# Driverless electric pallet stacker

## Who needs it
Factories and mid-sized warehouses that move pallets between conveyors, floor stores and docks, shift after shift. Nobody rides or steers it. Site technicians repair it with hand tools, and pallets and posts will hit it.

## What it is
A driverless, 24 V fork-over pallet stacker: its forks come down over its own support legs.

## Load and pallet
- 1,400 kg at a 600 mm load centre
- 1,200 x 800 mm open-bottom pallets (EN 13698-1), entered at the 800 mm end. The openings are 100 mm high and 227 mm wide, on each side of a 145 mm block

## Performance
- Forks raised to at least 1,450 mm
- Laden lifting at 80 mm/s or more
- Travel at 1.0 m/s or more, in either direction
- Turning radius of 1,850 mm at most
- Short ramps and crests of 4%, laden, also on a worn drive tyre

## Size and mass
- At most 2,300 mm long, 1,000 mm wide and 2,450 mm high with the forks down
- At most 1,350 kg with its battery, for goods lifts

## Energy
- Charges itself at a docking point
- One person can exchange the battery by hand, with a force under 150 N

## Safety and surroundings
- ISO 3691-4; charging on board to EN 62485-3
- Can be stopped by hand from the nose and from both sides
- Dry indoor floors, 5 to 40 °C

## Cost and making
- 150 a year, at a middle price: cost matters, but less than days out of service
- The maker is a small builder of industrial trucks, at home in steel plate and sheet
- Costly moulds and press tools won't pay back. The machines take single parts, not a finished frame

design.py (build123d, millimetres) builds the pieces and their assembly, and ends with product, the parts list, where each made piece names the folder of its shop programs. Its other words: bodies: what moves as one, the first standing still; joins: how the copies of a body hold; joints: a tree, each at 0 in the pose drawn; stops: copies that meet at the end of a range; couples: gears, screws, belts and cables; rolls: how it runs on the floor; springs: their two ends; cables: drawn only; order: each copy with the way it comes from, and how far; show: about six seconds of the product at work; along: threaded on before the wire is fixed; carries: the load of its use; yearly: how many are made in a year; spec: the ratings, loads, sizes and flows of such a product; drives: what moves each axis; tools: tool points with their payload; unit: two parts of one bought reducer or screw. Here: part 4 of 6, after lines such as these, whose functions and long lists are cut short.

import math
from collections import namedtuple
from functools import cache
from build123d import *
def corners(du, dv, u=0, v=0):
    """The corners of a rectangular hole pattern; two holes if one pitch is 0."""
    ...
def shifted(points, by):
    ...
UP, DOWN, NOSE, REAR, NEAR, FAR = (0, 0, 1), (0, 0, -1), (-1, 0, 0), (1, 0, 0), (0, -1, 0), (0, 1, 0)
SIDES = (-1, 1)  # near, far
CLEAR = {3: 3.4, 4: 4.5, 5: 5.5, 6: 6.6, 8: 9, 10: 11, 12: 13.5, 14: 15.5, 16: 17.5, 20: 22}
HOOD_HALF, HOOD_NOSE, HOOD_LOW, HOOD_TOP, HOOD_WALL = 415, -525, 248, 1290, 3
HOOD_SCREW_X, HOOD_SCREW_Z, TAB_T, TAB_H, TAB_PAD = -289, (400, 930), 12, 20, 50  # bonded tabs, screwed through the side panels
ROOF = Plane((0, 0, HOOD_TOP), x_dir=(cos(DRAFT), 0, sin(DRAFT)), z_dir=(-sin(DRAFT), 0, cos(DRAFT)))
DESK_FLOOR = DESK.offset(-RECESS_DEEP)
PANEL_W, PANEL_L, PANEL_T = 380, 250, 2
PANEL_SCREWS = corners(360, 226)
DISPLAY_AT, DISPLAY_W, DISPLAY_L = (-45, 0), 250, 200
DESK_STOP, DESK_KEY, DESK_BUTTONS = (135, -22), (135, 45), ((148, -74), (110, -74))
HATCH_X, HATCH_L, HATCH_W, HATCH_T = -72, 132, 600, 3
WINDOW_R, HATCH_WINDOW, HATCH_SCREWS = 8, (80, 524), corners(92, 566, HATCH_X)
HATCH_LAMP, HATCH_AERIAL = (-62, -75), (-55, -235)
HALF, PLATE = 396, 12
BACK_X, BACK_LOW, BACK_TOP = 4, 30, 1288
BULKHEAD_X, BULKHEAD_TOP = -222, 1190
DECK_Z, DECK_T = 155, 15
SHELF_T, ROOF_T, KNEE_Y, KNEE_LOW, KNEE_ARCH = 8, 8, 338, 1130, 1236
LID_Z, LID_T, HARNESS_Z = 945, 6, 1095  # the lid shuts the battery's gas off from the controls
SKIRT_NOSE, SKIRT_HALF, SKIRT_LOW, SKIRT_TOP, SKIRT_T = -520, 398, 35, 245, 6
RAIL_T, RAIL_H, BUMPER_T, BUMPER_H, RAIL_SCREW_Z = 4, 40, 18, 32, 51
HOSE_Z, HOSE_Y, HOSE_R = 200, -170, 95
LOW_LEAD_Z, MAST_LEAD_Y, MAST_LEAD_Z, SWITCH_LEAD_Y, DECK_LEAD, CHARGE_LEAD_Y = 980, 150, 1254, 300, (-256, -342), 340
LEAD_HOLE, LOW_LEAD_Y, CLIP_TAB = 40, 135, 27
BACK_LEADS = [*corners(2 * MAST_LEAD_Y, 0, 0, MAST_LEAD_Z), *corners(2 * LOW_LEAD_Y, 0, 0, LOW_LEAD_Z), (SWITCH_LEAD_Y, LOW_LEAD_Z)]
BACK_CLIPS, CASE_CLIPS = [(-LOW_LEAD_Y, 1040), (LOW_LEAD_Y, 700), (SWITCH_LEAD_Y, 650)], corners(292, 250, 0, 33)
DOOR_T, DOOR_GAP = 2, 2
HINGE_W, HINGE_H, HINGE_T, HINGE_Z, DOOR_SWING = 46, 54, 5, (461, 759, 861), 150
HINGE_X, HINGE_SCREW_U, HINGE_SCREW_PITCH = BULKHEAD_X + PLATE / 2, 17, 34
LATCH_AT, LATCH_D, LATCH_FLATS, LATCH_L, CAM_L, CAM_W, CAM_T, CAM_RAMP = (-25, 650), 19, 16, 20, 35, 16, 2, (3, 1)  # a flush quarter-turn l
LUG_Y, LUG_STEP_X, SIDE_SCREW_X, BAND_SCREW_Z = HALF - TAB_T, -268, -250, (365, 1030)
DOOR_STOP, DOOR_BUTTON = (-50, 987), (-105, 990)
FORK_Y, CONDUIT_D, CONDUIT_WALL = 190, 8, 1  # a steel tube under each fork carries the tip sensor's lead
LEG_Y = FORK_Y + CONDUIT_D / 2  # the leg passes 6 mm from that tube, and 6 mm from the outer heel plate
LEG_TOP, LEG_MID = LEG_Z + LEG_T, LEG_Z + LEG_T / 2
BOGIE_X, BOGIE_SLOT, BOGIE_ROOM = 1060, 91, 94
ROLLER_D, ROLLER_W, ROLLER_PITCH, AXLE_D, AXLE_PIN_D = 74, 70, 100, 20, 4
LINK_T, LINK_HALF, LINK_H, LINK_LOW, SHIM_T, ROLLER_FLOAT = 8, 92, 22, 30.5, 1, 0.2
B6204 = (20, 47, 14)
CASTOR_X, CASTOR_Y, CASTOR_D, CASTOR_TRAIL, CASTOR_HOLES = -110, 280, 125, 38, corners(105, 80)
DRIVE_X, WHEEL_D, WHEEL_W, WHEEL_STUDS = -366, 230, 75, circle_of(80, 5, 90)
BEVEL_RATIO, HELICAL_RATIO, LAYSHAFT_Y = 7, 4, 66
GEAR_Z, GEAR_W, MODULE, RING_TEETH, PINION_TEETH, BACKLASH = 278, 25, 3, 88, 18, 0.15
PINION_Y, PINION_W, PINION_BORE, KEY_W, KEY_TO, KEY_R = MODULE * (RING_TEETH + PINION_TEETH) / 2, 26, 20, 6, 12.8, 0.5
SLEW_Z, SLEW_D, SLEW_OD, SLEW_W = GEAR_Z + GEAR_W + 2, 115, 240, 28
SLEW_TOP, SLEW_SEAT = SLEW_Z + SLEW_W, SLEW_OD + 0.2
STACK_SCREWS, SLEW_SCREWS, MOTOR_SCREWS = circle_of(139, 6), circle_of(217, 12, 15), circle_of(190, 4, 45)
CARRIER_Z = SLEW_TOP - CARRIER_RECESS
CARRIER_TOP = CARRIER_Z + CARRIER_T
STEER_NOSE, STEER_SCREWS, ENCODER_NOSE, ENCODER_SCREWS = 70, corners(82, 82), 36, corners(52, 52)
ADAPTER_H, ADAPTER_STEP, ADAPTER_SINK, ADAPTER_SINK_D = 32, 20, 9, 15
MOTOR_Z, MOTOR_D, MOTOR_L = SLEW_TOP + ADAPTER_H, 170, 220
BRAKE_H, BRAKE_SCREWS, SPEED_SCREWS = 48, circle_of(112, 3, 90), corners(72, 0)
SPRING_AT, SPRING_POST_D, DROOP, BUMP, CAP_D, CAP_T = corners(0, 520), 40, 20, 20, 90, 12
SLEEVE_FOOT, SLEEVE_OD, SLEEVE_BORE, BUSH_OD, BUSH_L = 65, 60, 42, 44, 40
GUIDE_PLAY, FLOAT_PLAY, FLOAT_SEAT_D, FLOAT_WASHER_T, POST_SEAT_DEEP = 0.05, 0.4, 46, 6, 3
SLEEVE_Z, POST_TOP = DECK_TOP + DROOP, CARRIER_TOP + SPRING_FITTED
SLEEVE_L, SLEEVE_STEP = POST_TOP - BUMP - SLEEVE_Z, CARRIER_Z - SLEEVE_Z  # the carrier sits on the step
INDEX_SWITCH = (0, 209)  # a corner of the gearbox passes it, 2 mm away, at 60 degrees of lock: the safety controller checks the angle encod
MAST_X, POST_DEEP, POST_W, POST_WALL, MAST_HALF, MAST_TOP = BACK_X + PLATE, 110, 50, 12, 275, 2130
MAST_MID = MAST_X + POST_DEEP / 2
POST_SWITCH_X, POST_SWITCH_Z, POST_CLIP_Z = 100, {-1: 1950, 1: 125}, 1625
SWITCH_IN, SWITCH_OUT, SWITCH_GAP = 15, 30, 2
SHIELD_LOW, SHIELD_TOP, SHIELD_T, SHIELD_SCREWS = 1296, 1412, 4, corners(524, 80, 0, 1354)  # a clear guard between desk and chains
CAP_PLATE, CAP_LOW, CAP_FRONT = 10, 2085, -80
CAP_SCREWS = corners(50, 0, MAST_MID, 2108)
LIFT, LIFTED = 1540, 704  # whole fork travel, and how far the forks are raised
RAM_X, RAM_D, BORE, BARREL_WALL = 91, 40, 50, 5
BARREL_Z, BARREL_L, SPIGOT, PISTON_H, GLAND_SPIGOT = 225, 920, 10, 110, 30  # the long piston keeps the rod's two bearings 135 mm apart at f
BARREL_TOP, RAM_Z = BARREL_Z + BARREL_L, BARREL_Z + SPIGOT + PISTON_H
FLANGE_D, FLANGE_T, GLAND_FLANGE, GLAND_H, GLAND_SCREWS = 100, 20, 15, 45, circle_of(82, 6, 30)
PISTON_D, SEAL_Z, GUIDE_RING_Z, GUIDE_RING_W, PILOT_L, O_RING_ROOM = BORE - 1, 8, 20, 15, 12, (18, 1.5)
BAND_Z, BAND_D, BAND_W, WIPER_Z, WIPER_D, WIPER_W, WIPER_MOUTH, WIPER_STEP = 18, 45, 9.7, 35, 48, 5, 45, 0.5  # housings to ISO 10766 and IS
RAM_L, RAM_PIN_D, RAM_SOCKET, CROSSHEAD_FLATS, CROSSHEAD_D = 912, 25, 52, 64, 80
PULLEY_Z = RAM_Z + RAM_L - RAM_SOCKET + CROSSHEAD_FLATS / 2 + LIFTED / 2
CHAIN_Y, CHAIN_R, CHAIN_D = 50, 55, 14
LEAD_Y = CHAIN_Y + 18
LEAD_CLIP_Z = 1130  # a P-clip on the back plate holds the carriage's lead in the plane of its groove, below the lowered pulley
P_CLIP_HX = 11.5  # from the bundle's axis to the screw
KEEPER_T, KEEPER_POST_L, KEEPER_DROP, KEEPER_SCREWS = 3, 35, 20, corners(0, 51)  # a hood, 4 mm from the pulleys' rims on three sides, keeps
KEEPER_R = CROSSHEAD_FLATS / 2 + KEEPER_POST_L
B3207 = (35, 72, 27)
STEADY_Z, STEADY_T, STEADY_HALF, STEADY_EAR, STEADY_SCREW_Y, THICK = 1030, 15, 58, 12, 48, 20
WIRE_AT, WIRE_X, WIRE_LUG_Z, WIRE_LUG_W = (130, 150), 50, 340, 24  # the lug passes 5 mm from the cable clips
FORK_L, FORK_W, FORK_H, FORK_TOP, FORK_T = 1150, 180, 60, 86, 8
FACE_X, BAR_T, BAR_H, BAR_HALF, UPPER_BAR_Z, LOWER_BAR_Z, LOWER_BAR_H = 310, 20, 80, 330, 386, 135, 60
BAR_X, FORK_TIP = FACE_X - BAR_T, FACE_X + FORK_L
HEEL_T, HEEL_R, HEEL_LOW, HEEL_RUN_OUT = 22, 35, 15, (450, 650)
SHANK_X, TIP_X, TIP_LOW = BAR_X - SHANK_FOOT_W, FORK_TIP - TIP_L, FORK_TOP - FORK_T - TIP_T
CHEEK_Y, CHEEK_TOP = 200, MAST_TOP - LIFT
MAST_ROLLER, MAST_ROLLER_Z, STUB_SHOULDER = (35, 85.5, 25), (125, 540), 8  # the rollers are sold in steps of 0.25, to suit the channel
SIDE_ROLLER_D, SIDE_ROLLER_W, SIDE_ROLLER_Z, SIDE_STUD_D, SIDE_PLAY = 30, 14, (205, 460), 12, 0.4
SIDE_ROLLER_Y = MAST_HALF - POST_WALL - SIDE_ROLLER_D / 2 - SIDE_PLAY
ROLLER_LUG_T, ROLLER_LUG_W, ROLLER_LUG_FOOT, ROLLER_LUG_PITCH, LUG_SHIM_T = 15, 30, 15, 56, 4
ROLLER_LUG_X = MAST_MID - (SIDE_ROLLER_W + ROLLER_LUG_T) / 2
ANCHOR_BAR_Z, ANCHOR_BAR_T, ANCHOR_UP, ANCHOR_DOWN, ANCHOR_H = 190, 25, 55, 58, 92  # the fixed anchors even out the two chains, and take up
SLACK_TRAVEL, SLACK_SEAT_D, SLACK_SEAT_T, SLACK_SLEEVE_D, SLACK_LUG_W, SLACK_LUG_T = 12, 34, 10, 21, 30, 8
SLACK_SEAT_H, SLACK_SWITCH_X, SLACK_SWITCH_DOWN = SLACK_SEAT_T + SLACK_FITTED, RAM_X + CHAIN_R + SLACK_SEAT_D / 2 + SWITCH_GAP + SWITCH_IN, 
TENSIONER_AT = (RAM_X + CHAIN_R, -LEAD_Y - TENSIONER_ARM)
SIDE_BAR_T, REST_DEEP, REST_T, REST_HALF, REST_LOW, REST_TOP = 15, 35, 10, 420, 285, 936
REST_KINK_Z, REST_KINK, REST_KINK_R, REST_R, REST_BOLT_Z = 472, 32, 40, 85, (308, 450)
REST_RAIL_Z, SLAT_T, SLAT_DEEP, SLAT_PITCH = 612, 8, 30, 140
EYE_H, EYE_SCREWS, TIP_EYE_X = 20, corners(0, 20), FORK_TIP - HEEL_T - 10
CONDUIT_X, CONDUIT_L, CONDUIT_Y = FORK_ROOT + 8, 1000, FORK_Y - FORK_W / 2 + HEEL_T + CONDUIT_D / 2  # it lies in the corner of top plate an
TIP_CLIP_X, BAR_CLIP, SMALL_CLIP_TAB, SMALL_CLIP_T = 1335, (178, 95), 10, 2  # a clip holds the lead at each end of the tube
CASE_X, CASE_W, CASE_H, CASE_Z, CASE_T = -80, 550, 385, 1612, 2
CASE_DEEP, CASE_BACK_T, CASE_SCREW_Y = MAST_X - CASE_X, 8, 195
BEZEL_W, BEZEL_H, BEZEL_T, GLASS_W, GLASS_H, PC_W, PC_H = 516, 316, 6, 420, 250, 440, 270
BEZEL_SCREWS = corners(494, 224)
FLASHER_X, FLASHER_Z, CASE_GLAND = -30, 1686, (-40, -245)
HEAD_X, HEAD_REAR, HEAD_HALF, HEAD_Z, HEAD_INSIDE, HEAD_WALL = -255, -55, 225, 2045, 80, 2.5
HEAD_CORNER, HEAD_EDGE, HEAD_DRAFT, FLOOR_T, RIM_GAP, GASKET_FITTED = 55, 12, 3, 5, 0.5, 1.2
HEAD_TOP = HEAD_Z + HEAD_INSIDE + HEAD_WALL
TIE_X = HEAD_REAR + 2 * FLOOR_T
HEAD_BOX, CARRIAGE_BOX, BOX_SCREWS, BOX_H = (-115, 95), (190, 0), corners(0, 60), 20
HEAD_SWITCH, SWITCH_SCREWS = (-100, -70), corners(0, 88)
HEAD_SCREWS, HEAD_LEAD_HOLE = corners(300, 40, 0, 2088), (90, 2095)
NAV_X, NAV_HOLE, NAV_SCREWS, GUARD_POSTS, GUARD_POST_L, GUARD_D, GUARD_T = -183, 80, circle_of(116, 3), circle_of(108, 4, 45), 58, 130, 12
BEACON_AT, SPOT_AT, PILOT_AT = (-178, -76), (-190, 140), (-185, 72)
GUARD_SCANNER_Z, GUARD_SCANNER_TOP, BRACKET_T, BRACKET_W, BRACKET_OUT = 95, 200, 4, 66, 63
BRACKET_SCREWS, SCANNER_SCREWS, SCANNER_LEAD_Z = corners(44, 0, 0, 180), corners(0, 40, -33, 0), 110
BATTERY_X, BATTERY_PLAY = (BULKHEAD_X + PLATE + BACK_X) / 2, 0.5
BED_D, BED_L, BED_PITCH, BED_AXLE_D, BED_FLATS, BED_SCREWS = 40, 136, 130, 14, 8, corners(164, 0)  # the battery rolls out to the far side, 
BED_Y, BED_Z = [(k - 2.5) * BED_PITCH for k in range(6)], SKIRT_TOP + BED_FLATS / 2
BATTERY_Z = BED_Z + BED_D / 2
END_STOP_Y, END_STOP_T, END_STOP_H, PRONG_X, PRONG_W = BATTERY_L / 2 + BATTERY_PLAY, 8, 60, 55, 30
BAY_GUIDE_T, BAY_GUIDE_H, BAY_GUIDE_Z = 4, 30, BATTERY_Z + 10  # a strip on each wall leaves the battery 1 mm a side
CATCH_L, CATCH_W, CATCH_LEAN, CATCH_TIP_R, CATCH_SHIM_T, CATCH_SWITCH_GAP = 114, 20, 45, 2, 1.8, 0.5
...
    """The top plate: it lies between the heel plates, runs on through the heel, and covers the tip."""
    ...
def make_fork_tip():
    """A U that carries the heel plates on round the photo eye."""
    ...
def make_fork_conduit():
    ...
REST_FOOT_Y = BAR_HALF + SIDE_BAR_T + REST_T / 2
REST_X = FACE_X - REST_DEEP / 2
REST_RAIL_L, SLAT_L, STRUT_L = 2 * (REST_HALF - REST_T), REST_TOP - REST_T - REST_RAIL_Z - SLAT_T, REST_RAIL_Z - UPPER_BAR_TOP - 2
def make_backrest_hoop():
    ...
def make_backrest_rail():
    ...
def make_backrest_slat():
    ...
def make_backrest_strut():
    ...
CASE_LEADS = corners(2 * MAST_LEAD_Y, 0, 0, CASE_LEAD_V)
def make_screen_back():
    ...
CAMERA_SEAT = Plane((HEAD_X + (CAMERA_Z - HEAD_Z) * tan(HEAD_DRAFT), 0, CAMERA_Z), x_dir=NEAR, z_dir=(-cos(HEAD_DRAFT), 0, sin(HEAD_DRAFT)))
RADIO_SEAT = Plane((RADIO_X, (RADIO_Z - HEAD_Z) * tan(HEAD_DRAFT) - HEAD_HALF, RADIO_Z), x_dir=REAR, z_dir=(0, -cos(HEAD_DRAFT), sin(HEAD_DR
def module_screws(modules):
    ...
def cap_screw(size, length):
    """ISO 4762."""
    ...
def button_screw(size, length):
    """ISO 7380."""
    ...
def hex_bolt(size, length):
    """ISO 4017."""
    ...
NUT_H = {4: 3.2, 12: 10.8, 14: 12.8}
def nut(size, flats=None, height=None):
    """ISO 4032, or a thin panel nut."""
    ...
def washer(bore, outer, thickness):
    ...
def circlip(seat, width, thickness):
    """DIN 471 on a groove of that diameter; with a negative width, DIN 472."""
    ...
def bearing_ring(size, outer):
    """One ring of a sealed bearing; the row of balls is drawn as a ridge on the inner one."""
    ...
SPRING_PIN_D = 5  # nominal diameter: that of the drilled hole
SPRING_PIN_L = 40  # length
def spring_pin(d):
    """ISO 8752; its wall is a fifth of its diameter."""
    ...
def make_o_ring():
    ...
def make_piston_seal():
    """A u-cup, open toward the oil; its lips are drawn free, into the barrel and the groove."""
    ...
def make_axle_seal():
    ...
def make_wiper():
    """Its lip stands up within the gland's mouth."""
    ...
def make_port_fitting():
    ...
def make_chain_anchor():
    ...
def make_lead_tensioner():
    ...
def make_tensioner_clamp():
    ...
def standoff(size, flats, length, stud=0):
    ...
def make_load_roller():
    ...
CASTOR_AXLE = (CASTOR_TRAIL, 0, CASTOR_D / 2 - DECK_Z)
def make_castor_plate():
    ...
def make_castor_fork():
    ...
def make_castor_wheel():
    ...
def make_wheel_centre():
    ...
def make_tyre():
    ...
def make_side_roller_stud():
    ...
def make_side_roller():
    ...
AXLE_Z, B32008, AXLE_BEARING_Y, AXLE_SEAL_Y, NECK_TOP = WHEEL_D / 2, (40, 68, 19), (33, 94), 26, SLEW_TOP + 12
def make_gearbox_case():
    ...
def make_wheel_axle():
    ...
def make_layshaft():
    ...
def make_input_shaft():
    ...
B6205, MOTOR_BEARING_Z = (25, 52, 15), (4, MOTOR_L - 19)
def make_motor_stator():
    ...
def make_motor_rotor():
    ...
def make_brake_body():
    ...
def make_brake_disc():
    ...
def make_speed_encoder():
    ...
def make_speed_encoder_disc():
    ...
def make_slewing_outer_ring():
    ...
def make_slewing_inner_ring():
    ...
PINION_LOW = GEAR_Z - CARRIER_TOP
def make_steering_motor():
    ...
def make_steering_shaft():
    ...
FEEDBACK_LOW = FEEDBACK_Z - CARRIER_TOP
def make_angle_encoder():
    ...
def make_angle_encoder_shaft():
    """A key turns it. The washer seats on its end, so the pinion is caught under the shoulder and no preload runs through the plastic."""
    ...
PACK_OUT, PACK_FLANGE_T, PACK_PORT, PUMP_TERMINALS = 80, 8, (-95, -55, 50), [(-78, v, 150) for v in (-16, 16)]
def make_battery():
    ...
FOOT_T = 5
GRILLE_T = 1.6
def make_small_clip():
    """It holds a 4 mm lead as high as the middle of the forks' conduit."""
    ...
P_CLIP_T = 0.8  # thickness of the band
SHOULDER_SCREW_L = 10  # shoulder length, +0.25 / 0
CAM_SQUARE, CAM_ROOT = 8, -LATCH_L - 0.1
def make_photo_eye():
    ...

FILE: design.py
@cache
def make_touchscreen():
    with BuildPart() as screen:
        with BuildSketch():
            RectangleRounded(BEZEL_W, BEZEL_H, 5)
            holes(CLEAR[4], BEZEL_SCREWS)
        extrude(amount=BEZEL_T)
        block(-PC_W / 2, PC_W / 2, -PC_H / 2, PC_H / 2, -50, 0)
        block(-GLASS_W / 2 - 1.5, GLASS_W / 2 + 1.5, -GLASS_H / 2 - 1.5, GLASS_H / 2 + 1.5, 2, BEZEL_T, Mode.SUBTRACT)
    return screen.part


@cache
def make_screen_glass():
    return plain_plate((-GLASS_W / 2, GLASS_W / 2, -GLASS_H / 2, GLASS_H / 2), 2)


@cache
def make_navigation_scanner():
    with BuildPart() as scanner:
        turned([(94, 0), *shaft_end(94, 72, 1, 3), (72, 72), (72, 98), (64, 102), (70, 126), (74, 126), *shaft_end(74, 137, 1, 3)])
        with BuildSketch():
            with PolarLocations(50, 3):
                SlotOverall(30, 14)
            holes(CLEAR[5], NAV_SCREWS)
        extrude(amount=7)
    return scanner.part


@cache
def make_obstacle_scanner():
    """It hangs by its top face, z = 0; the window is the cone under the cap."""
    with BuildPart() as scanner:
        turned([(40, -48), (48, -10), (50, -10), (50, 0)])
        block(-26, 26, -30, 30, -100, -48)
        fillet(scanner.edges().filter_by(Axis.Z).filter_by(lambda e: e.center().X < -25.5), 16)
        round_along(18, (-26, 0, -82), NOSE, 4)  # status light
        rounds(4, -8, 0, shifted(SCANNER_SCREWS, (-SCANNER_SCREWS[0][0], 0)), Mode.SUBTRACT)
    return scanner.part


@cache
def make_bumper():
    with BuildPart() as edge:
        band(RAIL_T, RAIL_T + BUMPER_T, SKIRT_LOW, SKIRT_LOW + BUMPER_H)
        rim = body_plan(RAIL_T + BUMPER_T, MAST_X + 50).wire()
        level = edge.edges().filter_by(Plane.XY)
        fillet([e for e in level if rim.distance_to(Vector((e @ 0.5).X, (e @ 0.5).Y, 0)) < 0.1], 12)
    return edge.part


# ======== Where every copy stands
def at(point, way=UP, x_way=None):
    """A place whose z points along way."""
    return Plane(tuple(point), x_dir=x_way, z_dir=way).location


def on(frame, points, z=0, flip=False):
    """Places on a frame's face; flip turns them to point the other way."""
    return [frame * Pos(u, v, z) * Rot(180 * flip, 0, 0) for u, v in points]


def across(x):
    """For a plate drawn in (y, z), with its front at x."""
    return Plane.YZ.offset(x).location


def facing(x, z=0):
    """For what is drawn as seen from the nose, with its back at x."""
    return at((x, 0, z), NOSE, NEAR)


def along(y):
    """For a plate drawn in (x, z), with its far face at y."""
    return Plane.XZ.offset(-y).location


def pair(inner, thickness):
    return [along(-inner), along(inner + thickness)]


def outward(x, y, z):
    """A place on each side, pointing out."""
    return [at((x, s * y, z), (0, s, 0), UP) for s in SIDES]


def behind(places, depth):
    """Where the nut of a panel unit sits."""
    return [p * Pos(0, 0, -depth) * Rot(180, 0, 0) for p in places]


def higher(places, z):
    return [p * Pos(0, 0, z) for p in places]


HOME, UNIT, CARRIAGE, CYLINDER = Location(), Pos(DRIVE_X, 0, 0), Pos(0, 0, LIFTED), Pos(RAM_X, 0, 0)
RAM_OUT = CYLINDER * Pos(0, 0, LIFTED / 2)
WHEEL = at((DRIVE_X, 0, AXLE_Z), FAR, REAR)
BULKHEAD, POWER, LOGIC, SCREEN = facing(BULKHEAD_X), facing(BULKHEAD_X - POWER_T), facing(BACK_X - LOGIC_T), facing(CASE_X, CASE_Z)
PANEL, HATCH, PACK = DESK_FLOOR.offset(PANEL_T).location, ROOF.offset(HATCH_T).location, BULKHEAD * Pos(*PACK_AT)
CASTORS = [Pos(CASTOR_X, s * CASTOR_Y, DECK_Z) for s in SIDES]
ROLLERS = [at((BOGIE_X + t * ROLLER_PITCH / 2, s * LEG_Y, ROLLER_D / 2), FAR, REAR) for s in SIDES for t in SIDES]
ROLLER_ENDS = [p * Rot(turn, 0, 0) for p in ROLLERS for turn in (180, 0)]
SLEEVES = on(UNIT, SPRING_AT, SLEEVE_Z)
STEERING, FEEDBACK = UNIT * Pos(0, PINION_Y, CARRIER_TOP), UNIT * Pos(0, -PINION_Y, CARRIER_TOP)
MOTOR = UNIT * Pos(0, 0, MOTOR_Z)
PULLEYS = outward(RAM_X, 0, PULLEY_Z)
STUBS = [p for z in MAST_ROLLER_Z for p in outward(MAST_MID, CHEEK_Y, z + LIFTED)]
SIDE_ROLLERS = [at((MAST_MID - SIDE_ROLLER_W / 2, s * SIDE_ROLLER_Y, z + LIFTED), REAR, (0, s, 0)) for z in SIDE_ROLLER_Z for s in SIDES]
BAR_LOW, BAR_TOP, FORK_LANE_Z = LIFTED + ANCHOR_BAR_Z, LIFTED + ANCHOR_BAR_Z + ANCHOR_BAR_T, LIFTED + FORK_TOP - FORK_T - CONDUIT_D / 2
ANCHORS = [*[Pos(RAM_X - CHAIN_R, s * CHAIN_Y, STEADY_Z + STEADY_T) for s in SIDES], *[Pos(RAM_X + CHAIN_R, s * CHAIN_Y, BAR_TOP + SLACK_TRAVEL - ANCHOR_UP) for s in SIDES]]

SLACK_SEATS, TENSIONER, KEEPER = [Pos(RAM_X + CHAIN_R, s * CHAIN_Y, BAR_LOW - SLACK_SEAT_H) for s in SIDES], Pos(*TENSIONER_AT, BAR_TOP), Pos(RAM_X, 0, PULLEY_Z)
EYES = [*[at((TIP_EYE_X, s * FORK_Y, LIFTED + FORK_TOP - FORK_T), DOWN, REAR) for s in SIDES], at((BAR_X + BAR_T / 2, 0, LIFTED + LOWER_BAR_Z), DOWN, REAR)]  # the third sees the pallet's edge
CHARGER = at((CHARGE_X, SKIRT_HALF, CHARGE_Z), FAR, REAR)
NAV, UNDER_HEAD = Pos(NAV_X, 0, HEAD_Z), lambda p: at((*p, HEAD_Z - FLOOR_T), DOWN, REAR)
CASE_BACK = Pos(0, 0, CASE_Z) * across(MAST_X - CASE_BACK_T)
SHELL_SEATS = [CAMERA_SEAT.location, RADIO_SEAT.location]
FANS, PLUG = on(across(MAST_X), FAN_AT), Pos(*PLUG_AT, LID_Z + LID_T)
FUSE, TWIN = Pos(MAIN_FUSE.u, MAIN_FUSE.v, LID_Z + LID_T) * Rot(0, 0, -90), Pos(BULKHEAD_X + PLATE / 2, TWIN_Y, HARNESS_Z)
FLAP_TOP = LID_Z + LID_T + FLAP_T - FLAP_SQUEEZE
CATCH = at((CATCH_X, END_STOP_Y + END_STOP_T, SKIRT_TOP + CATCH_UP), NEAR, REAR)
BED = [Pos(BATTERY_X, y, BED_Z) for y in BED_Y]
HINGES = [at((HINGE_X, s * SKIRT_HALF, z), (0, s, 0), REAR) for s in SIDES for z in HINGE_Z]
LATCHES = [at((LATCH_AT[0], s * SKIRT_HALF, LATCH_AT[1]), (0, s, 0), REAR) for s in SIDES]
LUG_SHIMS = [at((ROLLER_LUG_X, s * CHEEK_Y, LIFTED + z + t * ROLLER_LUG_PITCH / 2), (0, -s, 0)) for z in SIDE_ROLLER_Z for s in SIDES for t in SIDES]
STOPS = [*on(PANEL, [DESK_STOP]), *outward(DOOR_STOP[0], SKIRT_HALF, DOOR_STOP[1])]

AT = {
    # chassis
    "Back plate": [across(BACK_X)], "Bulkhead": [facing(BULKHEAD_X + PLATE)], "Deck": [Pos(0, 0, DECK_Z)], "Skirt": [HOME],
    "Battery shelf": [Pos(0, 0, SKIRT_TOP - SHELF_T)], "Battery lid": [Pos(0, 0, LID_Z)], "Roof plate": [ROOF.offset(-HOOD_WALL - ROOF_T).location], "Knee": pair(KNEE_Y, ROOF_T),
    "Hood lug": [Pos(0, 0, z) * Rot(turn, 0, 0) * Pos(0, 0, -PLATE / 2) for turn in (180, 0) for z in HOOD_SCREW_Z],
    "Leg": [Pos(0, s * LEG_Y, LEG_MID) * Rot(180 * (s < 0), 0, 0) for s in SIDES], "Foot tie": [Pos(0, 0, LEG_TOP - THICK)],
    "Near post": [HOME], "Far post": [Pos(2 * MAST_MID, 0) * Rot(0, 0, 180)], "Cylinder steady": [Pos(0, 0, STEADY_Z)], "Screen back": [CASE_BACK],
    "Cap cheek": pair(MAST_HALF, CAP_PLATE), "Cap lid": [Pos(0, 0, MAST_TOP)], "Head tie": [across(TIE_X)],
    "Cap screw": [p for x, z in CAP_SCREWS for p in outward(x, MAST_HALF + CAP_PLATE, z)],
    # load bogies and castors
    "Link plate": [Pos(BOGIE_X, s * LEG_Y, LEG_MID) * p for s in SIDES for p in pair(LINK_Y, LINK_T)], "Roller axle": ROLLERS, "Load roller": ROLLERS,
    "Roller bearing inner": higher(ROLLER_ENDS, SEAT_Y), "Roller bearing outer": higher(ROLLER_ENDS, SEAT_Y), "Roller shim": higher(ROLLER_ENDS, ROLLER_W / 2),
    "Axle pin": [Pos(p.position + Vector(0, s * AXLE_PIN_Y, SPRING_PIN_L / 2 + 1)) for p in ROLLERS for s in SIDES],
    "Bogie pin": outward(BOGIE_X, LEG_Y, LEG_MID), "Spring pin": [Pos(BOGIE_X, s * (LEG_Y + LEG_PIN_Y), LEG_MID + SPRING_PIN_L / 2) for s in SIDES],
    "Castor plate": CASTORS, "Castor fork": CASTORS, "Castor wheel": [p * at(CASTOR_AXLE, FAR) for p in CASTORS],
    "Castor bolt": [q for p in CASTORS for q in on(p, CASTOR_HOLES, -5, True)],
    # drive
    "Gearbox case": [UNIT], "Wheel axle": [WHEEL], "Layshaft": [UNIT * Pos(0, LAYSHAFT_Y)], "Input shaft": [UNIT],
    "Axle bearing": [WHEEL * Pos(0, 0, y) for y in AXLE_BEARING_Y], "Axle seal": higher([WHEEL], AXLE_SEAL_Y),
    "Wheel centre": [WHEEL], "Tyre": [WHEEL], "Wheel nut": on(WHEEL, WHEEL_STUDS, 0, True),
    "Ring gear": higher([UNIT], GEAR_Z), "Slewing outer ring": higher([UNIT], SLEW_Z), "Slewing inner ring": higher([UNIT], SLEW_Z),
    "Slewing screw": on(UNIT, SLEW_SCREWS, SLEW_Z + 9, True), "Carrier": higher([UNIT], CARRIER_Z),
    "Motor adapter": higher([UNIT], SLEW_TOP), "Stack screw": on(MOTOR, STACK_SCREWS, -ADAPTER_SINK),
    "Motor stator": [MOTOR], "Motor rotor": [MOTOR], "Motor bearing": [MOTOR * Pos(0, 0, z) for z in MOTOR_BEARING_Z], "Motor screw": on(MOTOR, MOTOR_SCREWS, 12),
    "Brake body": higher([MOTOR], MOTOR_L), "Brake disc": higher([MOTOR], MOTOR_L), "Brake screw": on(MOTOR, BRAKE_SCREWS, MOTOR_L + BRAKE_H),
    "Speed encoder": higher([MOTOR], MOTOR_L + BRAKE_H), "Speed encoder disc": higher([MOTOR], MOTOR_L + BRAKE_H), "Speed encoder screw": on(MOTOR, SPEED_SCREWS, MOTOR_L + BRAKE_H + 3),
    "Steering motor": [STEERING], "Steering shaft": [STEERING], "Steering screw": on(STEERING, STEER_SCREWS, 12), "Steering pinion": higher([STEERING], PINION_LOW),
    "Pinion washer": behind([STEERING], -PINION_LOW), "Pinion screw": behind([STEERING], 2 - PINION_LOW),
    "Angle encoder": [FEEDBACK], "Angle encoder shaft": [FEEDBACK], "Angle encoder screw": on(FEEDBACK, ENCODER_SCREWS, 6),
    "Feedback pinion": higher([FEEDBACK], FEEDBACK_LOW), "Feedback washer": behind([FEEDBACK], -FEEDBACK_LOW), "Feedback screw": behind([FEEDBACK], 1 - FEEDBACK_LOW),
    "Guide sleeve": SLEEVES, "Guide bush": [*higher(SLEEVES[:1], SLEEVE_L - BUSH_L), *behind(SLEEVES, -BUSH_L)],
    "Spring post": on(UNIT, SPRING_AT[:1], POST_Z), "Post bolt": on(UNIT, SPRING_AT[:1], DECK_Z, True), "Floating post": on(UNIT, SPRING_AT[1:], POST_Z),
    "Floating washer": on(UNIT, SPRING_AT[1:], DECK_Z, True), "Floating bolt": on(UNIT, SPRING_AT[1:], DECK_Z - FLOAT_WASHER_T, True), "Drive spring": on(UNIT, SPRING_AT, CARRIER_TOP),
    "Spring cap": on(UNIT, SPRING_AT, POST_TOP), "Spring screw": on(UNIT, SPRING_AT, POST_TOP + CAP_T),
    # lift cylinder
    "Cylinder base": higher([CYLINDER], LEG_TOP), "Barrel": higher([CYLINDER], BARREL_Z), "Head flange": higher([CYLINDER], BARREL_TOP - FLANGE_T),
    "Gland": higher([CYLINDER], BARREL_TOP), "Gland screw": on(CYLINDER, GLAND_SCREWS, BARREL_TOP + GLAND_FLANGE), "Wiper": higher([CYLINDER], BARREL_TOP + WIPER_Z),
    "Guide band": higher([CYLINDER], BARREL_TOP + BAND_Z + 0.1), "Steady cap": [Pos(0, 0, STEADY_Z)], "Steady screw": [at(Vector(hole.at) + (0, 0, STEADY_Z), REAR) for hole in STEADY_CAP_HOLES],
    "Foot bolt": on(CYLINDER, [(0, 0)], LEG_TOP - THICK, True), "Port fitting": [at((RAM_X - PORT_FLAT, 0, HOSE_Z), NOSE)],
    "Ram": higher([RAM_OUT], RAM_Z), "Piston": higher([RAM_OUT], RAM_Z - PISTON_H), "Piston screw": on(RAM_OUT, [(0, 0)], RAM_Z - PISTON_H, True),
    "Guide ring": higher([RAM_OUT], RAM_Z - PISTON_H + GUIDE_RING_Z + 0.1), "Piston seal": higher([RAM_OUT], RAM_Z - PISTON_H + SEAL_Z + 1), "O-ring": higher([RAM_OUT], RAM_Z - PILOT_L - O_RING_ROOM[1] / 2),
    "Crosshead": PULLEYS[1:], "Crosshead washer": [Pos(RAM_X, 0, PULLEY_Z + CROSSHEAD_FLATS / 2)], "Crosshead screw": [Pos(RAM_X, 0, PULLEY_Z + CROSSHEAD_FLATS / 2 + 5)],
    "Chain pulley": PULLEYS, "Pulley bearing inner": higher(PULLEYS, BEARING_IN), "Pulley bearing outer": higher(PULLEYS, BEARING_IN),
    "Pulley circlip": higher(PULLEYS, BEARING_OUT + 0.05), "Bore circlip": higher(PULLEYS, BEARING_OUT + 0.05), "Chain anchor": ANCHORS,
    "Anchor nut": [*behind(ANCHORS[:2], STEADY_T), *behind(SLACK_SEATS, 0)], "Anchor lock nut": [*ANCHORS[:2], *behind(SLACK_SEATS, NUT_H[14])],
    "Chain keeper": [KEEPER], "Keeper post": on(KEEPER, KEEPER_SCREWS, CROSSHEAD_FLATS / 2), "Keeper screw": on(KEEPER, KEEPER_SCREWS, KEEPER_R + KEEPER_T),
    "Slack seat": SLACK_SEATS, "Slack spring": higher(SLACK_SEATS, SLACK_SEAT_T), "Switch lug": on(across(SLACK_SWITCH_X - SLACK_LUG_T), corners(2 * CHAIN_Y, 0, 0, BAR_LOW)),
    "Lead tensioner": [TENSIONER], "Tensioner clamp": [TENSIONER],
    # carriage
    "Carriage cheek": [CARRIAGE * p for p in pair(CHEEK_Y, THICK)], "Stub axle": STUBS, "Mast roller inner": higher(STUBS, STUB_SEAT), "Mast roller outer": higher(STUBS, STUB_SEAT),
    "Roller circlip": higher(STUBS, STUB_SEAT + MAST_ROLLER[2] + 0.05), "Side roller stud": SIDE_ROLLERS, "Side roller": SIDE_ROLLERS,
    "Side roller nut": behind(SIDE_ROLLERS, ROLLER_LUG_T), "Roller lug": higher(SIDE_ROLLERS, -ROLLER_LUG_T), "Lug shim": LUG_SHIMS, "Lug bolt": higher(LUG_SHIMS, LUG_SHIM_T + ROLLER_LUG_FOOT),
    "Lower bar": [Pos(0, 0, LIFTED + LOWER_BAR_Z) * across(BAR_X)], "Upper bar": [Pos(0, 0, LIFTED + UPPER_BAR_Z) * across(BAR_X)], "Side bar": [CARRIAGE * p for p in pair(BAR_HALF, SIDE_BAR_T)],
    "Anchor bar": higher([CARRIAGE], ANCHOR_BAR_Z), "Wire lug": higher([CARRIAGE], WIRE_LUG_Z), "Fork": [Pos(0, s * FORK_Y, LIFTED + FORK_TOP - FORK_T) for s in SIDES],
    "Heel plate": [Pos(0, s * FORK_Y, LIFTED) * p for s in SIDES for p in pair(FORK_W / 2 - HEEL_T, HEEL_T)], "Fork tip": [Pos(0, s * FORK_Y, LIFTED + TIP_LOW) for s in SIDES],
    "Fork conduit": [at((CONDUIT_X, s * CONDUIT_Y, FORK_LANE_Z), REAR) for s in SIDES],
    "Small clip": [*[at((TIP_CLIP_X, s * FORK_Y, LIFTED + FORK_TOP - FORK_T), DOWN, FAR) for s in SIDES], *[at((BAR_CLIP[0], s * BAR_CLIP[1], BAR_TOP), UP, NOSE) for s in SIDES]],
    "Backrest hoop": [CARRIAGE], "Backrest rail": [at((REST_X, -REST_RAIL_L / 2, LIFTED + REST_RAIL_Z + SLAT_T / 2), FAR, REAR)],
    "Backrest slat": [Pos(REST_X, k * SLAT_PITCH, LIFTED + REST_RAIL_Z + SLAT_T) for k in range(-2, 3)],
    "Backrest strut": [Pos(REST_X, k * SLAT_PITCH, LIFTED + REST_RAIL_Z - STRUT_L) for k in range(-1, 2)],
    "Backrest washer": [p for z in REST_BOLT_Z for p in outward(REST_X, REST_FOOT_Y + REST_T / 2, LIFTED + z)],
    "Photo eye": EYES, "Eye screw": [q for p in EYES for q in on(p, EYE_SCREWS, EYE_H)],
    # supply and controls
    "Battery": [Pos(BATTERY_X, 0, BATTERY_Z)], "Battery stop": [Pos(BATTERY_X, 0, SKIRT_TOP) * along(-END_STOP_Y)],
    "Battery guide": [Pos(0, 0, BAY_GUIDE_Z) * across(x) for x in (BULKHEAD_X + PLATE, BACK_X - BAY_GUIDE_T)],
    "Catch lug": on(CATCH, [(0, -CATCH_UP)], -END_STOP_T - 0.1), "Battery catch": [CATCH * Rot(0, 0, CATCH_LEAN)], "Catch shim": behind([CATCH], SHOULDER_SCREW_L - CATCH_SHIM_T), "Catch screw": behind([CATCH], 0),
    "Bed axle": BED, "Bed roller": [p * Rot(0, 90, 0) for p in BED], "Bed screw": [q for p in BED for q in on(p, BED_SCREWS, BED_FLATS / 2)],
    "Battery plug": [PLUG], "Plug screw": on(PLUG, PLUG_SCREWS, FOOT_T), "Main fuse": [FUSE], "Fuse screw": on(FUSE, corners(MAIN_FUSE.du, 0), FOOT_T),
    "Lid seal": [Pos(0, 0, LID_Z + LID_T)], "Seal strip": on(HOME, STRIPS, FLAP_TOP), "Seal screw": on(HOME, FLAP_SCREWS, FLAP_TOP + STRIP_T),
    "Twin clamp": [TWIN], "Twin clamp screw": higher([TWIN], TWIN_H),
    **{name: on(TWIN, [(0, s * (TWIN_L / 2 + 1 + length / 2))]) for name, s, length in zip(("Long edging", "Short edging"), SIDES, EDGING_L)},
    "Pack manifold": [PACK], "Pack motor": [PACK * at((0, 30, PACK_OUT), FAR, REAR)], "Pack tank": [PACK * at((0, -30, PACK_OUT), NEAR, REAR)], "Pack bolt": on(PACK, PACK_SCREWS, 10),
    "Power plate": [BULKHEAD], "Power plate screw": on(POWER, POWER_SCREWS), "Power module screw": on(POWER, module_screws(POWER_MODULES), FOOT_T),
    **{name: on(POWER, [(m.u, m.v) for m in group]) for name, group in POWER_MODULES.items()},
    "Logic plate": [facing(BACK_X)], "Logic plate screw": on(across(MAST_X), LOGIC_SCREWS), "Logic module screw": on(LOGIC, module_screws(LOGIC_MODULES), FOOT_T),
    **{name: on(LOGIC, [(m.u, m.v) for m in group]) for name, group in LOGIC_MODULES.items()},
    "DIN rail": on(LOGIC, [DIN_AT]), "DIN rail screw": on(LOGIC, shifted(DIN_SCREWS, DIN_AT), 1), **{name: on(LOGIC, shifted([(u, 0)], DIN_AT)) for name, (u, _) in DIN_MODULES.items()},
    "Board standoff": on(LOGIC, shifted(BOARD_HOLES, BOARD_AT)), "Interface board": on(LOGIC, [BOARD_AT], BOARD_LIFT), "Board screw": on(LOGIC, shifted(BOARD_HOLES, BOARD_AT), BOARD_LIFT + BOARD_T),
    "Fan": FANS, "Fan guard": higher(FANS, FAN_H), "Fan screw": [q for p in FANS for q in on(p, FAN_SCREWS, FAN_H + GRILLE_T)],
    "Horn": on(BULKHEAD, shifted([(0, -HORN_ARM)], HORN_AT)), "Horn screw": on(BULKHEAD, [HORN_AT], 4),
    "Charge block": [CHARGER], "Charge pad": on(CHARGER, CHARGE_PADS, CHARGE_T), "Charge screw": on(CHARGER, CHARGE_SCREWS, CHARGE_T - CHARGE_SINK),
    "Wire encoder": on(across(MAST_X), [WIRE_AT]), "Wire encoder screw": on(across(MAST_X), WIRE_SCREWS, FOOT_T),
    "Switch nut": [*[at((POST_SWITCH_X, s * MAST_HALF, POST_SWITCH_Z[s]), (0, s, 0)) for s in SIDES], at((BULKHEAD_X + PLATE, *INDEX_SWITCH), REAR),
                   at((MAST_X, *CATCH_SWITCH), REAR), *[at((SLACK_SWITCH_X, s * CHAIN_Y, BAR_LOW - SLACK_SWITCH_DOWN), REAR) for s in SIDES]],
    "Lead clip": [at((POST_SWITCH_X - P_CLIP_HX, -MAST_HALF, POST_CLIP_Z), NEAR, REAR), at((MAST_X, -LEAD_Y, LEAD_CLIP_Z), REAR, NEAR)],
    # screen and head
    "Screen case": [SCREEN], "Case screw": [at((MAST_X - CASE_BACK_T / 2, s * CASE_SCREW_Y, CASE_Z + t * CASE_H / 2), (0, 0, t)) for s in SIDES for t in SIDES],
    "Touchscreen": [SCREEN], "Screen glass": higher([SCREEN], 2), "Bezel screw": on(SCREEN, BEZEL_SCREWS, BEZEL_T), "Bezel nut": on(SCREEN, BEZEL_SCREWS, -CASE_T, True),
    "Flasher": [at((FLASHER_X, s * CASE_W / 2, FLASHER_Z), (0, s, 0), REAR) for s in SIDES], "Cable gland": [at((*CASE_GLAND, CASE_Z - CASE_H / 2), DOWN)],
    "Head floor": [HOME], "Head screw": on(across(TIE_X), HEAD_SCREWS, -FLOOR_T, True), "Head shell": [HOME], "Navigation scanner": [NAV], "Navigation screw": on(NAV, NAV_SCREWS, 7),
    "Head standoff": on(NAV, GUARD_POSTS), "Standoff screw": on(NAV, GUARD_POSTS, -FLOOR_T, True), "Roof post": on(NAV, GUARD_POSTS, HEAD_TOP - HEAD_Z),
    "Scanner roof": [Pos(NAV_X, 0, HEAD_TOP + GUARD_POST_L)], "Roof screw": on(Pos(NAV_X, 0, HEAD_TOP), GUARD_POSTS, GUARD_POST_L + GUARD_T),
    "Junction box": [Pos(*HEAD_BOX, HEAD_Z), Pos(*CARRIAGE_BOX, BAR_TOP)], "Head switch": [Pos(*HEAD_SWITCH, HEAD_Z)],
    "Beacon": [UNDER_HEAD(BEACON_AT)], "Spot lamp": [UNDER_HEAD(SPOT_AT)], "Pilot lamp": [UNDER_HEAD(PILOT_AT)],
    "Shell gasket": SHELL_SEATS, "Camera": higher(SHELL_SEATS[:1], GASKET_FITTED), "Radio": higher(SHELL_SEATS[1:], GASKET_FITTED), "Radio aerial": higher(SHELL_SEATS[1:], GASKET_FITTED),
    "Grommet": [*on(across(TIE_X - FLOOR_T), [HEAD_LEAD_HOLE]), Pos(*DECK_LEAD, DECK_Z)], "Plate grommet": on(across(BACK_X), BACK_LEADS), "Case grommet": on(CASE_BACK, CASE_LEADS),
    "Cable clip": [*on(across(MAST_X), BACK_CLIPS), *on(CASE_BACK, CASE_CLIPS, CASE_BACK_T)],
    "Mast guard": [across(MAST_X - SHIELD_T)], "Guard screw": on(across(MAST_X), SHIELD_SCREWS, -SHIELD_T, True),
    # covers
    "Bumper rail": [HOME], "Rail screw": [at(*place) for place in rail_screws(RAIL_T)], "Bumper": [HOME],
    "Scanner bracket": [Pos(SKIRT_NOSE, 0, 0)], "Bracket screw": on(facing(SKIRT_NOSE), BRACKET_SCREWS, BRACKET_T),
    "Obstacle scanner": [Pos(SKIRT_NOSE + SCANNER_SCREWS[0][0], 0, GUARD_SCANNER_TOP - BRACKET_T)], "Scanner screw": on(Pos(SKIRT_NOSE, 0, GUARD_SCANNER_TOP), SCANNER_SCREWS),
    "Hood": [HOME], "Hood tab": [Pos(0, 0, z) * Rot(turn, 0, 0) * Pos(0, 0, -TAB_H / 2) for turn in (180, 0) for z in HOOD_SCREW_Z],
    "Hood screw": [p for z in HOOD_SCREW_Z for p in outward(HOOD_SCREW_X, SKIRT_HALF, z)],
    "Desk panel": [DESK_FLOOR.location], "Panel screw": on(PANEL, PANEL_SCREWS), "Panel screw nut": on(DESK_FLOOR.location, PANEL_SCREWS, -HOOD_WALL, True),
    "Desk display": on(PANEL, [DISPLAY_AT]), "Stop button": STOPS, "Stop button head": STOPS, "Stop button nut": STOPS, "Stop button contacts": STOPS,
    "Key switch": on(PANEL, [DESK_KEY]),
    "Start button": on(PANEL, DESK_BUTTONS[:1]), "Reset button": on(PANEL, DESK_BUTTONS[1:]),
    "Hatch": [ROOF.location], "Hatch screw": on(HATCH, HATCH_SCREWS), "Status lamp": on(HATCH, [HATCH_LAMP]), "Remote aerial": on(HATCH, [HATCH_AERIAL]),
    "Side panel": [along(-HALF)], "Door": [along(-HALF)], "Side strip": [along(SKIRT_HALF)], "Battery door": [along(SKIRT_HALF)],
    "Side screw": [*[p for z in HOOD_SCREW_Z for p in outward(SIDE_SCREW_X, SKIRT_HALF, z)], *[at((BAND_SCREW_X, -SKIRT_HALF, z), NEAR) for z in BAND_SCREW_Z]],
    "Hinge": HINGES, "Hinge leaf": HINGES, **{name: [q for p in HINGES for q in on(p, leaf_screws(s), -DOOR_T, True)] for name, s in (("Hinge screw", -1), ("Door screw", 1))},
    "Door latch": LATCHES, "Latch insert": LATCHES, "Latch cam": LATCHES, "Latch screw": behind(LATCHES, CAM_T - CAM_ROOT), "Latch nut": behind(LATCHES, DOOR_T),
    "Door button": outward(DOOR_BUTTON[0], SKIRT_HALF, DOOR_BUTTON[1]),
    "Number plate": [along(-SKIRT_HALF)], "Rating plate": [along(-SKIRT_HALF)],
}
AT["Backrest bolt"] = higher(AT["Backrest washer"], 2.5)
POST_SWITCH_IN = MAST_HALF - SWITCH_IN - SWITCH_GAP - CHEEK_Y - STUB_SEAT - MAST_ROLLER[2]
AT["Proximity switch"] = [p * Pos(0, 0, out) for p, out in zip(AT["Switch nut"], (-POST_SWITCH_IN, -POST_SWITCH_IN, -1, SWITCH_IN - PLATE + CATCH_SWITCH_GAP, 0, 0))]
AT["Clip screw"] = [p * Pos(CLIP_TAB, 0, 2) for p in AT["Cable clip"]]

AT["Small clip screw"] = [p * Pos(SMALL_CLIP_TAB, 0, SMALL_CLIP_T) for p in AT["Small clip"]]
AT["Lead clip liner"], AT["Lead clip screw"] = AT["Lead clip"], [p * Pos(P_CLIP_HX, 0, 2 * P_CLIP_T + 0.2) for p in AT["Lead clip"]]
AT["Gland nut"] = behind(AT["Cable gland"], CASE_T)
AT["Desk nut"] = behind([*AT["Key switch"], *AT["Start button"], *AT["Reset button"]], PANEL_T)
AT["Pack screw"] = [p for end in AT["Pack motor"] + AT["Pack tank"] for p in on(end, PACK_FLANGE_SCREWS, PACK_FLANGE_T)]
AT["Junction box screw"] = [p for box in AT["Junction box"] for p in on(box, BOX_SCREWS, 3)]
AT["Head switch screw"] = on(AT["Head switch"][0], SWITCH_SCREWS, 3)
AT["Status lamp nut"] = behind(AT["Status lamp"], HATCH_T)
AT["Aerial nut"] = behind(AT["Remote aerial"], HATCH_T)
AT["Door button nut"] = behind(AT["Door button"], DOOR_T)
AT["Flasher nut"] = behind(AT["Flasher"], CASE_T)
AT["Lamp nut"] = behind(AT["Beacon"] + AT["Spot lamp"] + AT["Pilot lamp"], FLOOR_T)
AT["Shell nut"] = behind(SHELL_SEATS, HEAD_WALL)


if __name__ == "__main__":
    assembly = Compound(children=[
        *[place * make_back_plate() for place in AT["Back plate"]],  # Back plate
        *[place * make_bulkhead() for place in AT["Bulkhead"]],  # Bulkhead
        *[place * make_deck() for place in AT["Deck"]],  # Deck
        *[place * make_skirt() for place in AT["Skirt"]],  # Skirt
        *[place * make_battery_shelf() for place in AT["Battery shelf"]],  # Battery shelf
        *[place * make_battery_lid() for place in AT["Battery lid"]],  # Battery lid
        *[place * make_roof_plate() for place in AT["Roof plate"]],  # Roof plate
        *[place * make_knee() for place in AT["Knee"]],  # Knee
        *[place * make_hood_lug() for place in AT["Hood lug"]],  # Hood lug
        *[place * make_leg() for place in AT["Leg"]],  # Leg
        *[place * make_foot_tie() for place in AT["Foot tie"]],  # Foot tie
        *[place * make_near_post() for place in AT["Near post"]],  # Near post
        *[place * make_far_post() for place in AT["Far post"]],  # Far post
        *[place * make_cylinder_steady() for place in AT["Cylinder steady"]],  # Cylinder steady
        *[place * make_screen_back() for place in AT["Screen back"]],  # Screen back
        *[place * make_cap_cheek() for place in AT["Cap cheek"]],  # Cap cheek
        *[place * make_cap_lid() for place in AT["Cap lid"]],  # Cap lid
        *[place * make_head_tie() for place in AT["Head tie"]],  # Head tie
        *[place * button_screw(10, 20) for place in AT["Cap screw"]],  # Cap screw
        *[place * make_link_plate() for place in AT["Link plate"]],  # Link plate
        *[place * make_roller_axle() for place in AT["Roller axle"]],  # Roller axle
        *[place * make_load_roller() for place in AT["Load roller"]],  # Load roller
        *[place * bearing_ring(B6204, False) for place in AT["Roller bearing inner"]],  # Roller bearing inner
        *[place * bearing_ring(B6204, True) for place in AT["Roller bearing outer"]],  # Roller bearing outer
        *[place * washer(20.1, 28, SHIM_T) for place in AT["Roller shim"]],  # Roller shim
        *[place * spring_pin(AXLE_PIN_D) for place in AT["Axle pin"]],  # Axle pin
        *[place * make_bogie_pin() for place in AT["Bogie pin"]],  # Bogie pin
        *[place * spring_pin(SPRING_PIN_D) for place in AT["Spring pin"]],  # Spring pin
        *[place * make_castor_plate() for place in AT["Castor plate"]],  # Castor plate
        *[place * make_castor_fork() for place in AT["Castor fork"]],  # Castor fork
        *[place * make_castor_wheel() for place in AT["Castor wheel"]],  # Castor wheel
        *[place * hex_bolt(8, 20) for place in AT["Castor bolt"]],  # Castor bolt
        *[place * make_gearbox_case() for place in AT["Gearbox case"]],  # Gearbox case
        *[place * make_wheel_axle() for place in AT["Wheel axle"]],  # Wheel axle
        *[place * make_layshaft() for place in AT["Layshaft"]],  # Layshaft
        *[place * make_input_shaft() for place in AT["Input shaft"]],  # Input shaft
        *[place * tube(B32008[1], B32008[0], B32008[2]) for place in AT["Axle bearing"]],  # Axle bearing
        *[place * make_axle_seal() for place in AT["Axle seal"]],  # Axle seal
        *[place * make_wheel_centre() for place in AT["Wheel centre"]],  # Wheel centre
        *[place * make_tyre() for place in AT["Tyre"]],  # Tyre
        *[place * nut(12) for place in AT["Wheel nut"]],  # Wheel nut
        *[place * make_ring_gear() for place in AT["Ring gear"]],  # Ring gear
        *[place * make_slewing_outer_ring() for place in AT["Slewing outer ring"]],  # Slewing outer ring
        *[place * make_slewing_inner_ring() for place in AT["Slewing inner ring"]],  # Slewing inner ring
        *[place * cap_screw(8, 35) for place in AT["Slewing screw"]],  # Slewing screw
        *[place * make_carrier() for place in AT["Carrier"]],  # Carrier
        *[place * make_motor_adapter() for place in AT["Motor adapter"]],  # Motor adapter
        *[place * cap_screw(8, 90) for place in AT["Stack screw"]],  # Stack screw
        *[place * make_motor_stator() for place in AT["Motor stator"]],  # Motor stator
        *[place * make_motor_rotor() for place in AT["Motor rotor"]],  # Motor rotor
        *[place * tube(B6205[1], B6205[0], B6205[2]) for place in AT["Motor bearing"]],  # Motor bearing
        *[place * cap_screw(8, 25) for place in AT["Motor screw"]],  # Motor screw
        *[place * make_brake_body() for place in AT["Brake body"]],  # Brake body
        *[place * make_brake_disc() for place in AT["Brake disc"]],  # Brake disc
        *[place * cap_screw(6, 60) for place in AT["Brake screw"]],  # Brake screw
        *[place * make_speed_encoder() for place in AT["Speed encoder"]],  # Speed encoder
        *[place * make_speed_encoder_disc() for place in AT["Speed encoder disc"]],  # Speed encoder disc
        *[place * cap_screw(4, 10) for place in AT["Speed encoder screw"]],  # Speed encoder screw
        *[place * make_steering_motor() for place in AT["Steering motor"]],  # Steering motor
        *[place * make_steering_shaft() for place in AT["Steering shaft"]],  # Steering shaft
        *[place * cap_screw(8, 25) for place in AT["Steering screw"]],  # Steering screw
        *[place * make_steering_pinion() for place in AT["Steering pinion"]],  # Steering pinion
        *[place * washer(8.4, 24, 2) for place in AT["Pinion washer"]],  # Pinion washer
        *[place * cap_screw(8, 16) for place in AT["Pinion screw"]],  # Pinion screw
        *[place * make_angle_encoder() for place in AT["Angle encoder"]],  # Angle encoder
        *[place * make_angle_encoder_shaft() for place in AT["Angle encoder shaft"]],  # Angle encoder shaft
        *[place * cap_screw(5, 16) for place in AT["Angle encoder screw"]],  # Angle encoder screw
        *[place * make_feedback_pinion() for place in AT["Feedback pinion"]],  # Feedback pinion
        *[place * washer(4.3, 20, 1) for place in AT["Feedback washer"]],  # Feedback washer
        *[place * cap_screw(4, 10) for place in AT["Feedback screw"]],  # Feedback screw
        *[place * make_guide_sleeve() for place in AT["Guide sleeve"]],  # Guide sleeve
        *[place * tube(BUSH_OD, SPRING_POST_D, BUSH_L) for place in AT["Guide bush"]],  # Guide bush
        *[place * make_spring_post() for place in AT["Spring post"]],  # Spring post
        *[place * hex_bolt(20, 45) for place in AT["Post bolt"]],  # Post bolt
        *[place * make_floating_post() for place in AT["Floating post"]],  # Floating post
        *[place * washer(17, 45, FLOAT_WASHER_T) for place in AT["Floating washer"]],  # Floating washer
        *[place * hex_bolt(16, 50) for place in AT["Floating bolt"]],  # Floating bolt
        *[place * make_drive_spring() for place in AT["Drive spring"]],  # Drive spring
        *[place * make_spring_cap() for place in AT["Spring cap"]],  # Spring cap
        *[place * hex_bolt(16, 70) for place in AT["Spring screw"]],  # Spring screw
        *[place * make_cylinder_base() for place in AT["Cylinder base"]],  # Cylinder base
        *[place * make_barrel() for place in AT["Barrel"]],  # Barrel
        *[place * make_head_flange() for place in AT["Head flange"]],  # Head flange
        *[place * make_gland() for place in AT["Gland"]],  # Gland
        *[place * cap_screw(8, 35) for place in AT["Gland screw"]],  # Gland screw
        *[place * make_wiper() for place in AT["Wiper"]],  # Wiper
        *[place * circlip(RAM_D + 0.06, (BAND_D - RAM_D - 0.06) / 2, BAND_W - 0.2) for place in AT["Guide band"]],  # Guide band
        *[place * make_steady_cap() for place in AT["Steady cap"]],  # Steady cap
        *[place * cap_screw(8, 25) for place in AT["Steady screw"]],  # Steady screw
        *[place * hex_bolt(16, 45) for place in AT["Foot bolt"]],  # Foot bolt
        *[place * make_port_fitting() for place in AT["Port fitting"]],  # Port fitting
        *[place * make_ram() for place in AT["Ram"]],  # Ram
        *[place * make_piston() for place in AT["Piston"]],  # Piston
        *[place * cap_screw(12, 120) for place in AT["Piston screw"]],  # Piston screw
        *[place * circlip(BORE - 5, 2.47, GUIDE_RING_W - 0.2) for place in AT["Guide ring"]],  # Guide ring
        *[place * make_piston_seal() for place in AT["Piston seal"]],  # Piston seal
        *[place * make_o_ring() for place in AT["O-ring"]],  # O-ring
        *[place * make_crosshead() for place in AT["Crosshead"]],  # Crosshead
        *[place * washer(13, 35, 5) for place in AT["Crosshead washer"]],  # Crosshead washer
        *[place * cap_screw(12, 35) for place in AT["Crosshead screw"]],  # Crosshead screw
        *[place * make_chain_pulley() for place in AT["Chain pulley"]],  # Chain pulley
        *[place * bearing_ring(B3207, False) for place in AT["Pulley bearing inner"]],  # Pulley bearing inner
        *[place * bearing_ring(B3207, True) for place in AT["Pulley bearing outer"]],  # Pulley bearing outer
        *[place * circlip(33, 3.9, 1.5) for place in AT["Pulley circlip"]],  # Pulley circlip
        *[place * circlip(75, -6.4, 2.5) for place in AT["Bore circlip"]],  # Bore circlip
        *[place * make_chain_anchor() for place in AT["Chain anchor"]],  # Chain anchor
        *[place * nut(14) for place in AT["Anchor nut"]],  # Anchor nut
        *[place * nut(14) for place in AT["Anchor lock nut"]],  # Anchor lock nut
        *[place * standoff(6, 10, KEEPER_POST_L, 9) for place in AT["Keeper post"]],  # Keeper post
        *[place * make_chain_keeper() for place in AT["Chain keeper"]],  # Chain keeper
        *[place * button_screw(6, 12) for place in AT["Keeper screw"]],  # Keeper screw
        *[place * make_slack_seat() for place in AT["Slack seat"]],  # Slack seat
        *[place * make_slack_spring() for place in AT["Slack spring"]],  # Slack spring
        *[place * make_switch_lug() for place in AT["Switch lug"]],  # Switch lug
        *[place * make_lead_tensioner() for place in AT["Lead tensioner"]],  # Lead tensioner
        *[place * make_tensioner_clamp() for place in AT["Tensioner clamp"]],  # Tensioner clamp
        *[place * make_carriage_cheek() for place in AT["Carriage cheek"]],  # Carriage cheek
        *[place * make_stub_axle() for place in AT["Stub axle"]],  # Stub axle
        *[place * bearing_ring(MAST_ROLLER, False) for place in AT["Mast roller inner"]],  # Mast roller inner
        *[place * bearing_ring(MAST_ROLLER, True) for place in AT["Mast roller outer"]],  # Mast roller outer
        *[place * circlip(33, 3.9, 1.5) for place in AT["Roller circlip"]],  # Roller circlip
        *[place * make_roller_lug() for place in AT["Roller lug"]],  # Roller lug
        *[place * washer(8.1, 14, LUG_SHIM_T) for place in AT["Lug shim"]],  # Lug shim
        *[place * hex_bolt(8, 35) for place in AT["Lug bolt"]],  # Lug bolt
        *[place * nut(12, height=6) for place in AT["Side roller nut"]],  # Side roller nut
        *[place * make_side_roller_stud() for place in AT["Side roller stud"]],  # Side roller stud
        *[place * make_side_roller() for place in AT["Side roller"]],  # Side roller
        *[place * make_lower_bar() for place in AT["Lower bar"]],  # Lower bar
        *[place * make_upper_bar() for place in AT["Upper bar"]],  # Upper bar
        *[place * make_side_bar() for place in AT["Side bar"]],  # Side bar
        *[place * make_anchor_bar() for place in AT["Anchor bar"]],  # Anchor bar
        *[place * make_wire_lug() for place in AT["Wire lug"]],  # Wire lug
        *[place * make_fork() for place in AT["Fork"]],  # Fork
        *[place * make_heel_plate() for place in AT["Heel plate"]],  # Heel plate
        *[place * make_fork_tip() for place in AT["Fork tip"]],  # Fork tip
        *[place * make_fork_conduit() for place in AT["Fork conduit"]],  # Fork conduit
        *[place * make_small_clip() for place in AT["Small clip"]],  # Small clip
        *[place * button_screw(4, 8) for place in AT["Small clip screw"]],  # Small clip screw
        *[place * make_backrest_hoop() for place in AT["Backrest hoop"]],  # Backrest hoop
        *[place * make_backrest_rail() for place in AT["Backrest rail"]],  # Backrest rail
        *[place * make_backrest_slat() for place in AT["Backrest slat"]],  # Backrest slat
        *[place * make_backrest_strut() for place in AT["Backrest strut"]],  # Backrest strut
        *[place * washer(13, 24, 2.5) for place in AT["Backrest washer"]],  # Backrest washer
        *[place * make_photo_eye() for place in AT["Photo eye"]],  # Photo eye
        *[place * cap_screw(4, 25) for place in AT["Eye screw"]],  # Eye screw
        *[place * make_battery() for place in AT["Battery"]],  # Battery
        *[place * make_battery_stop() for place in AT["Battery stop"]],  # Battery stop
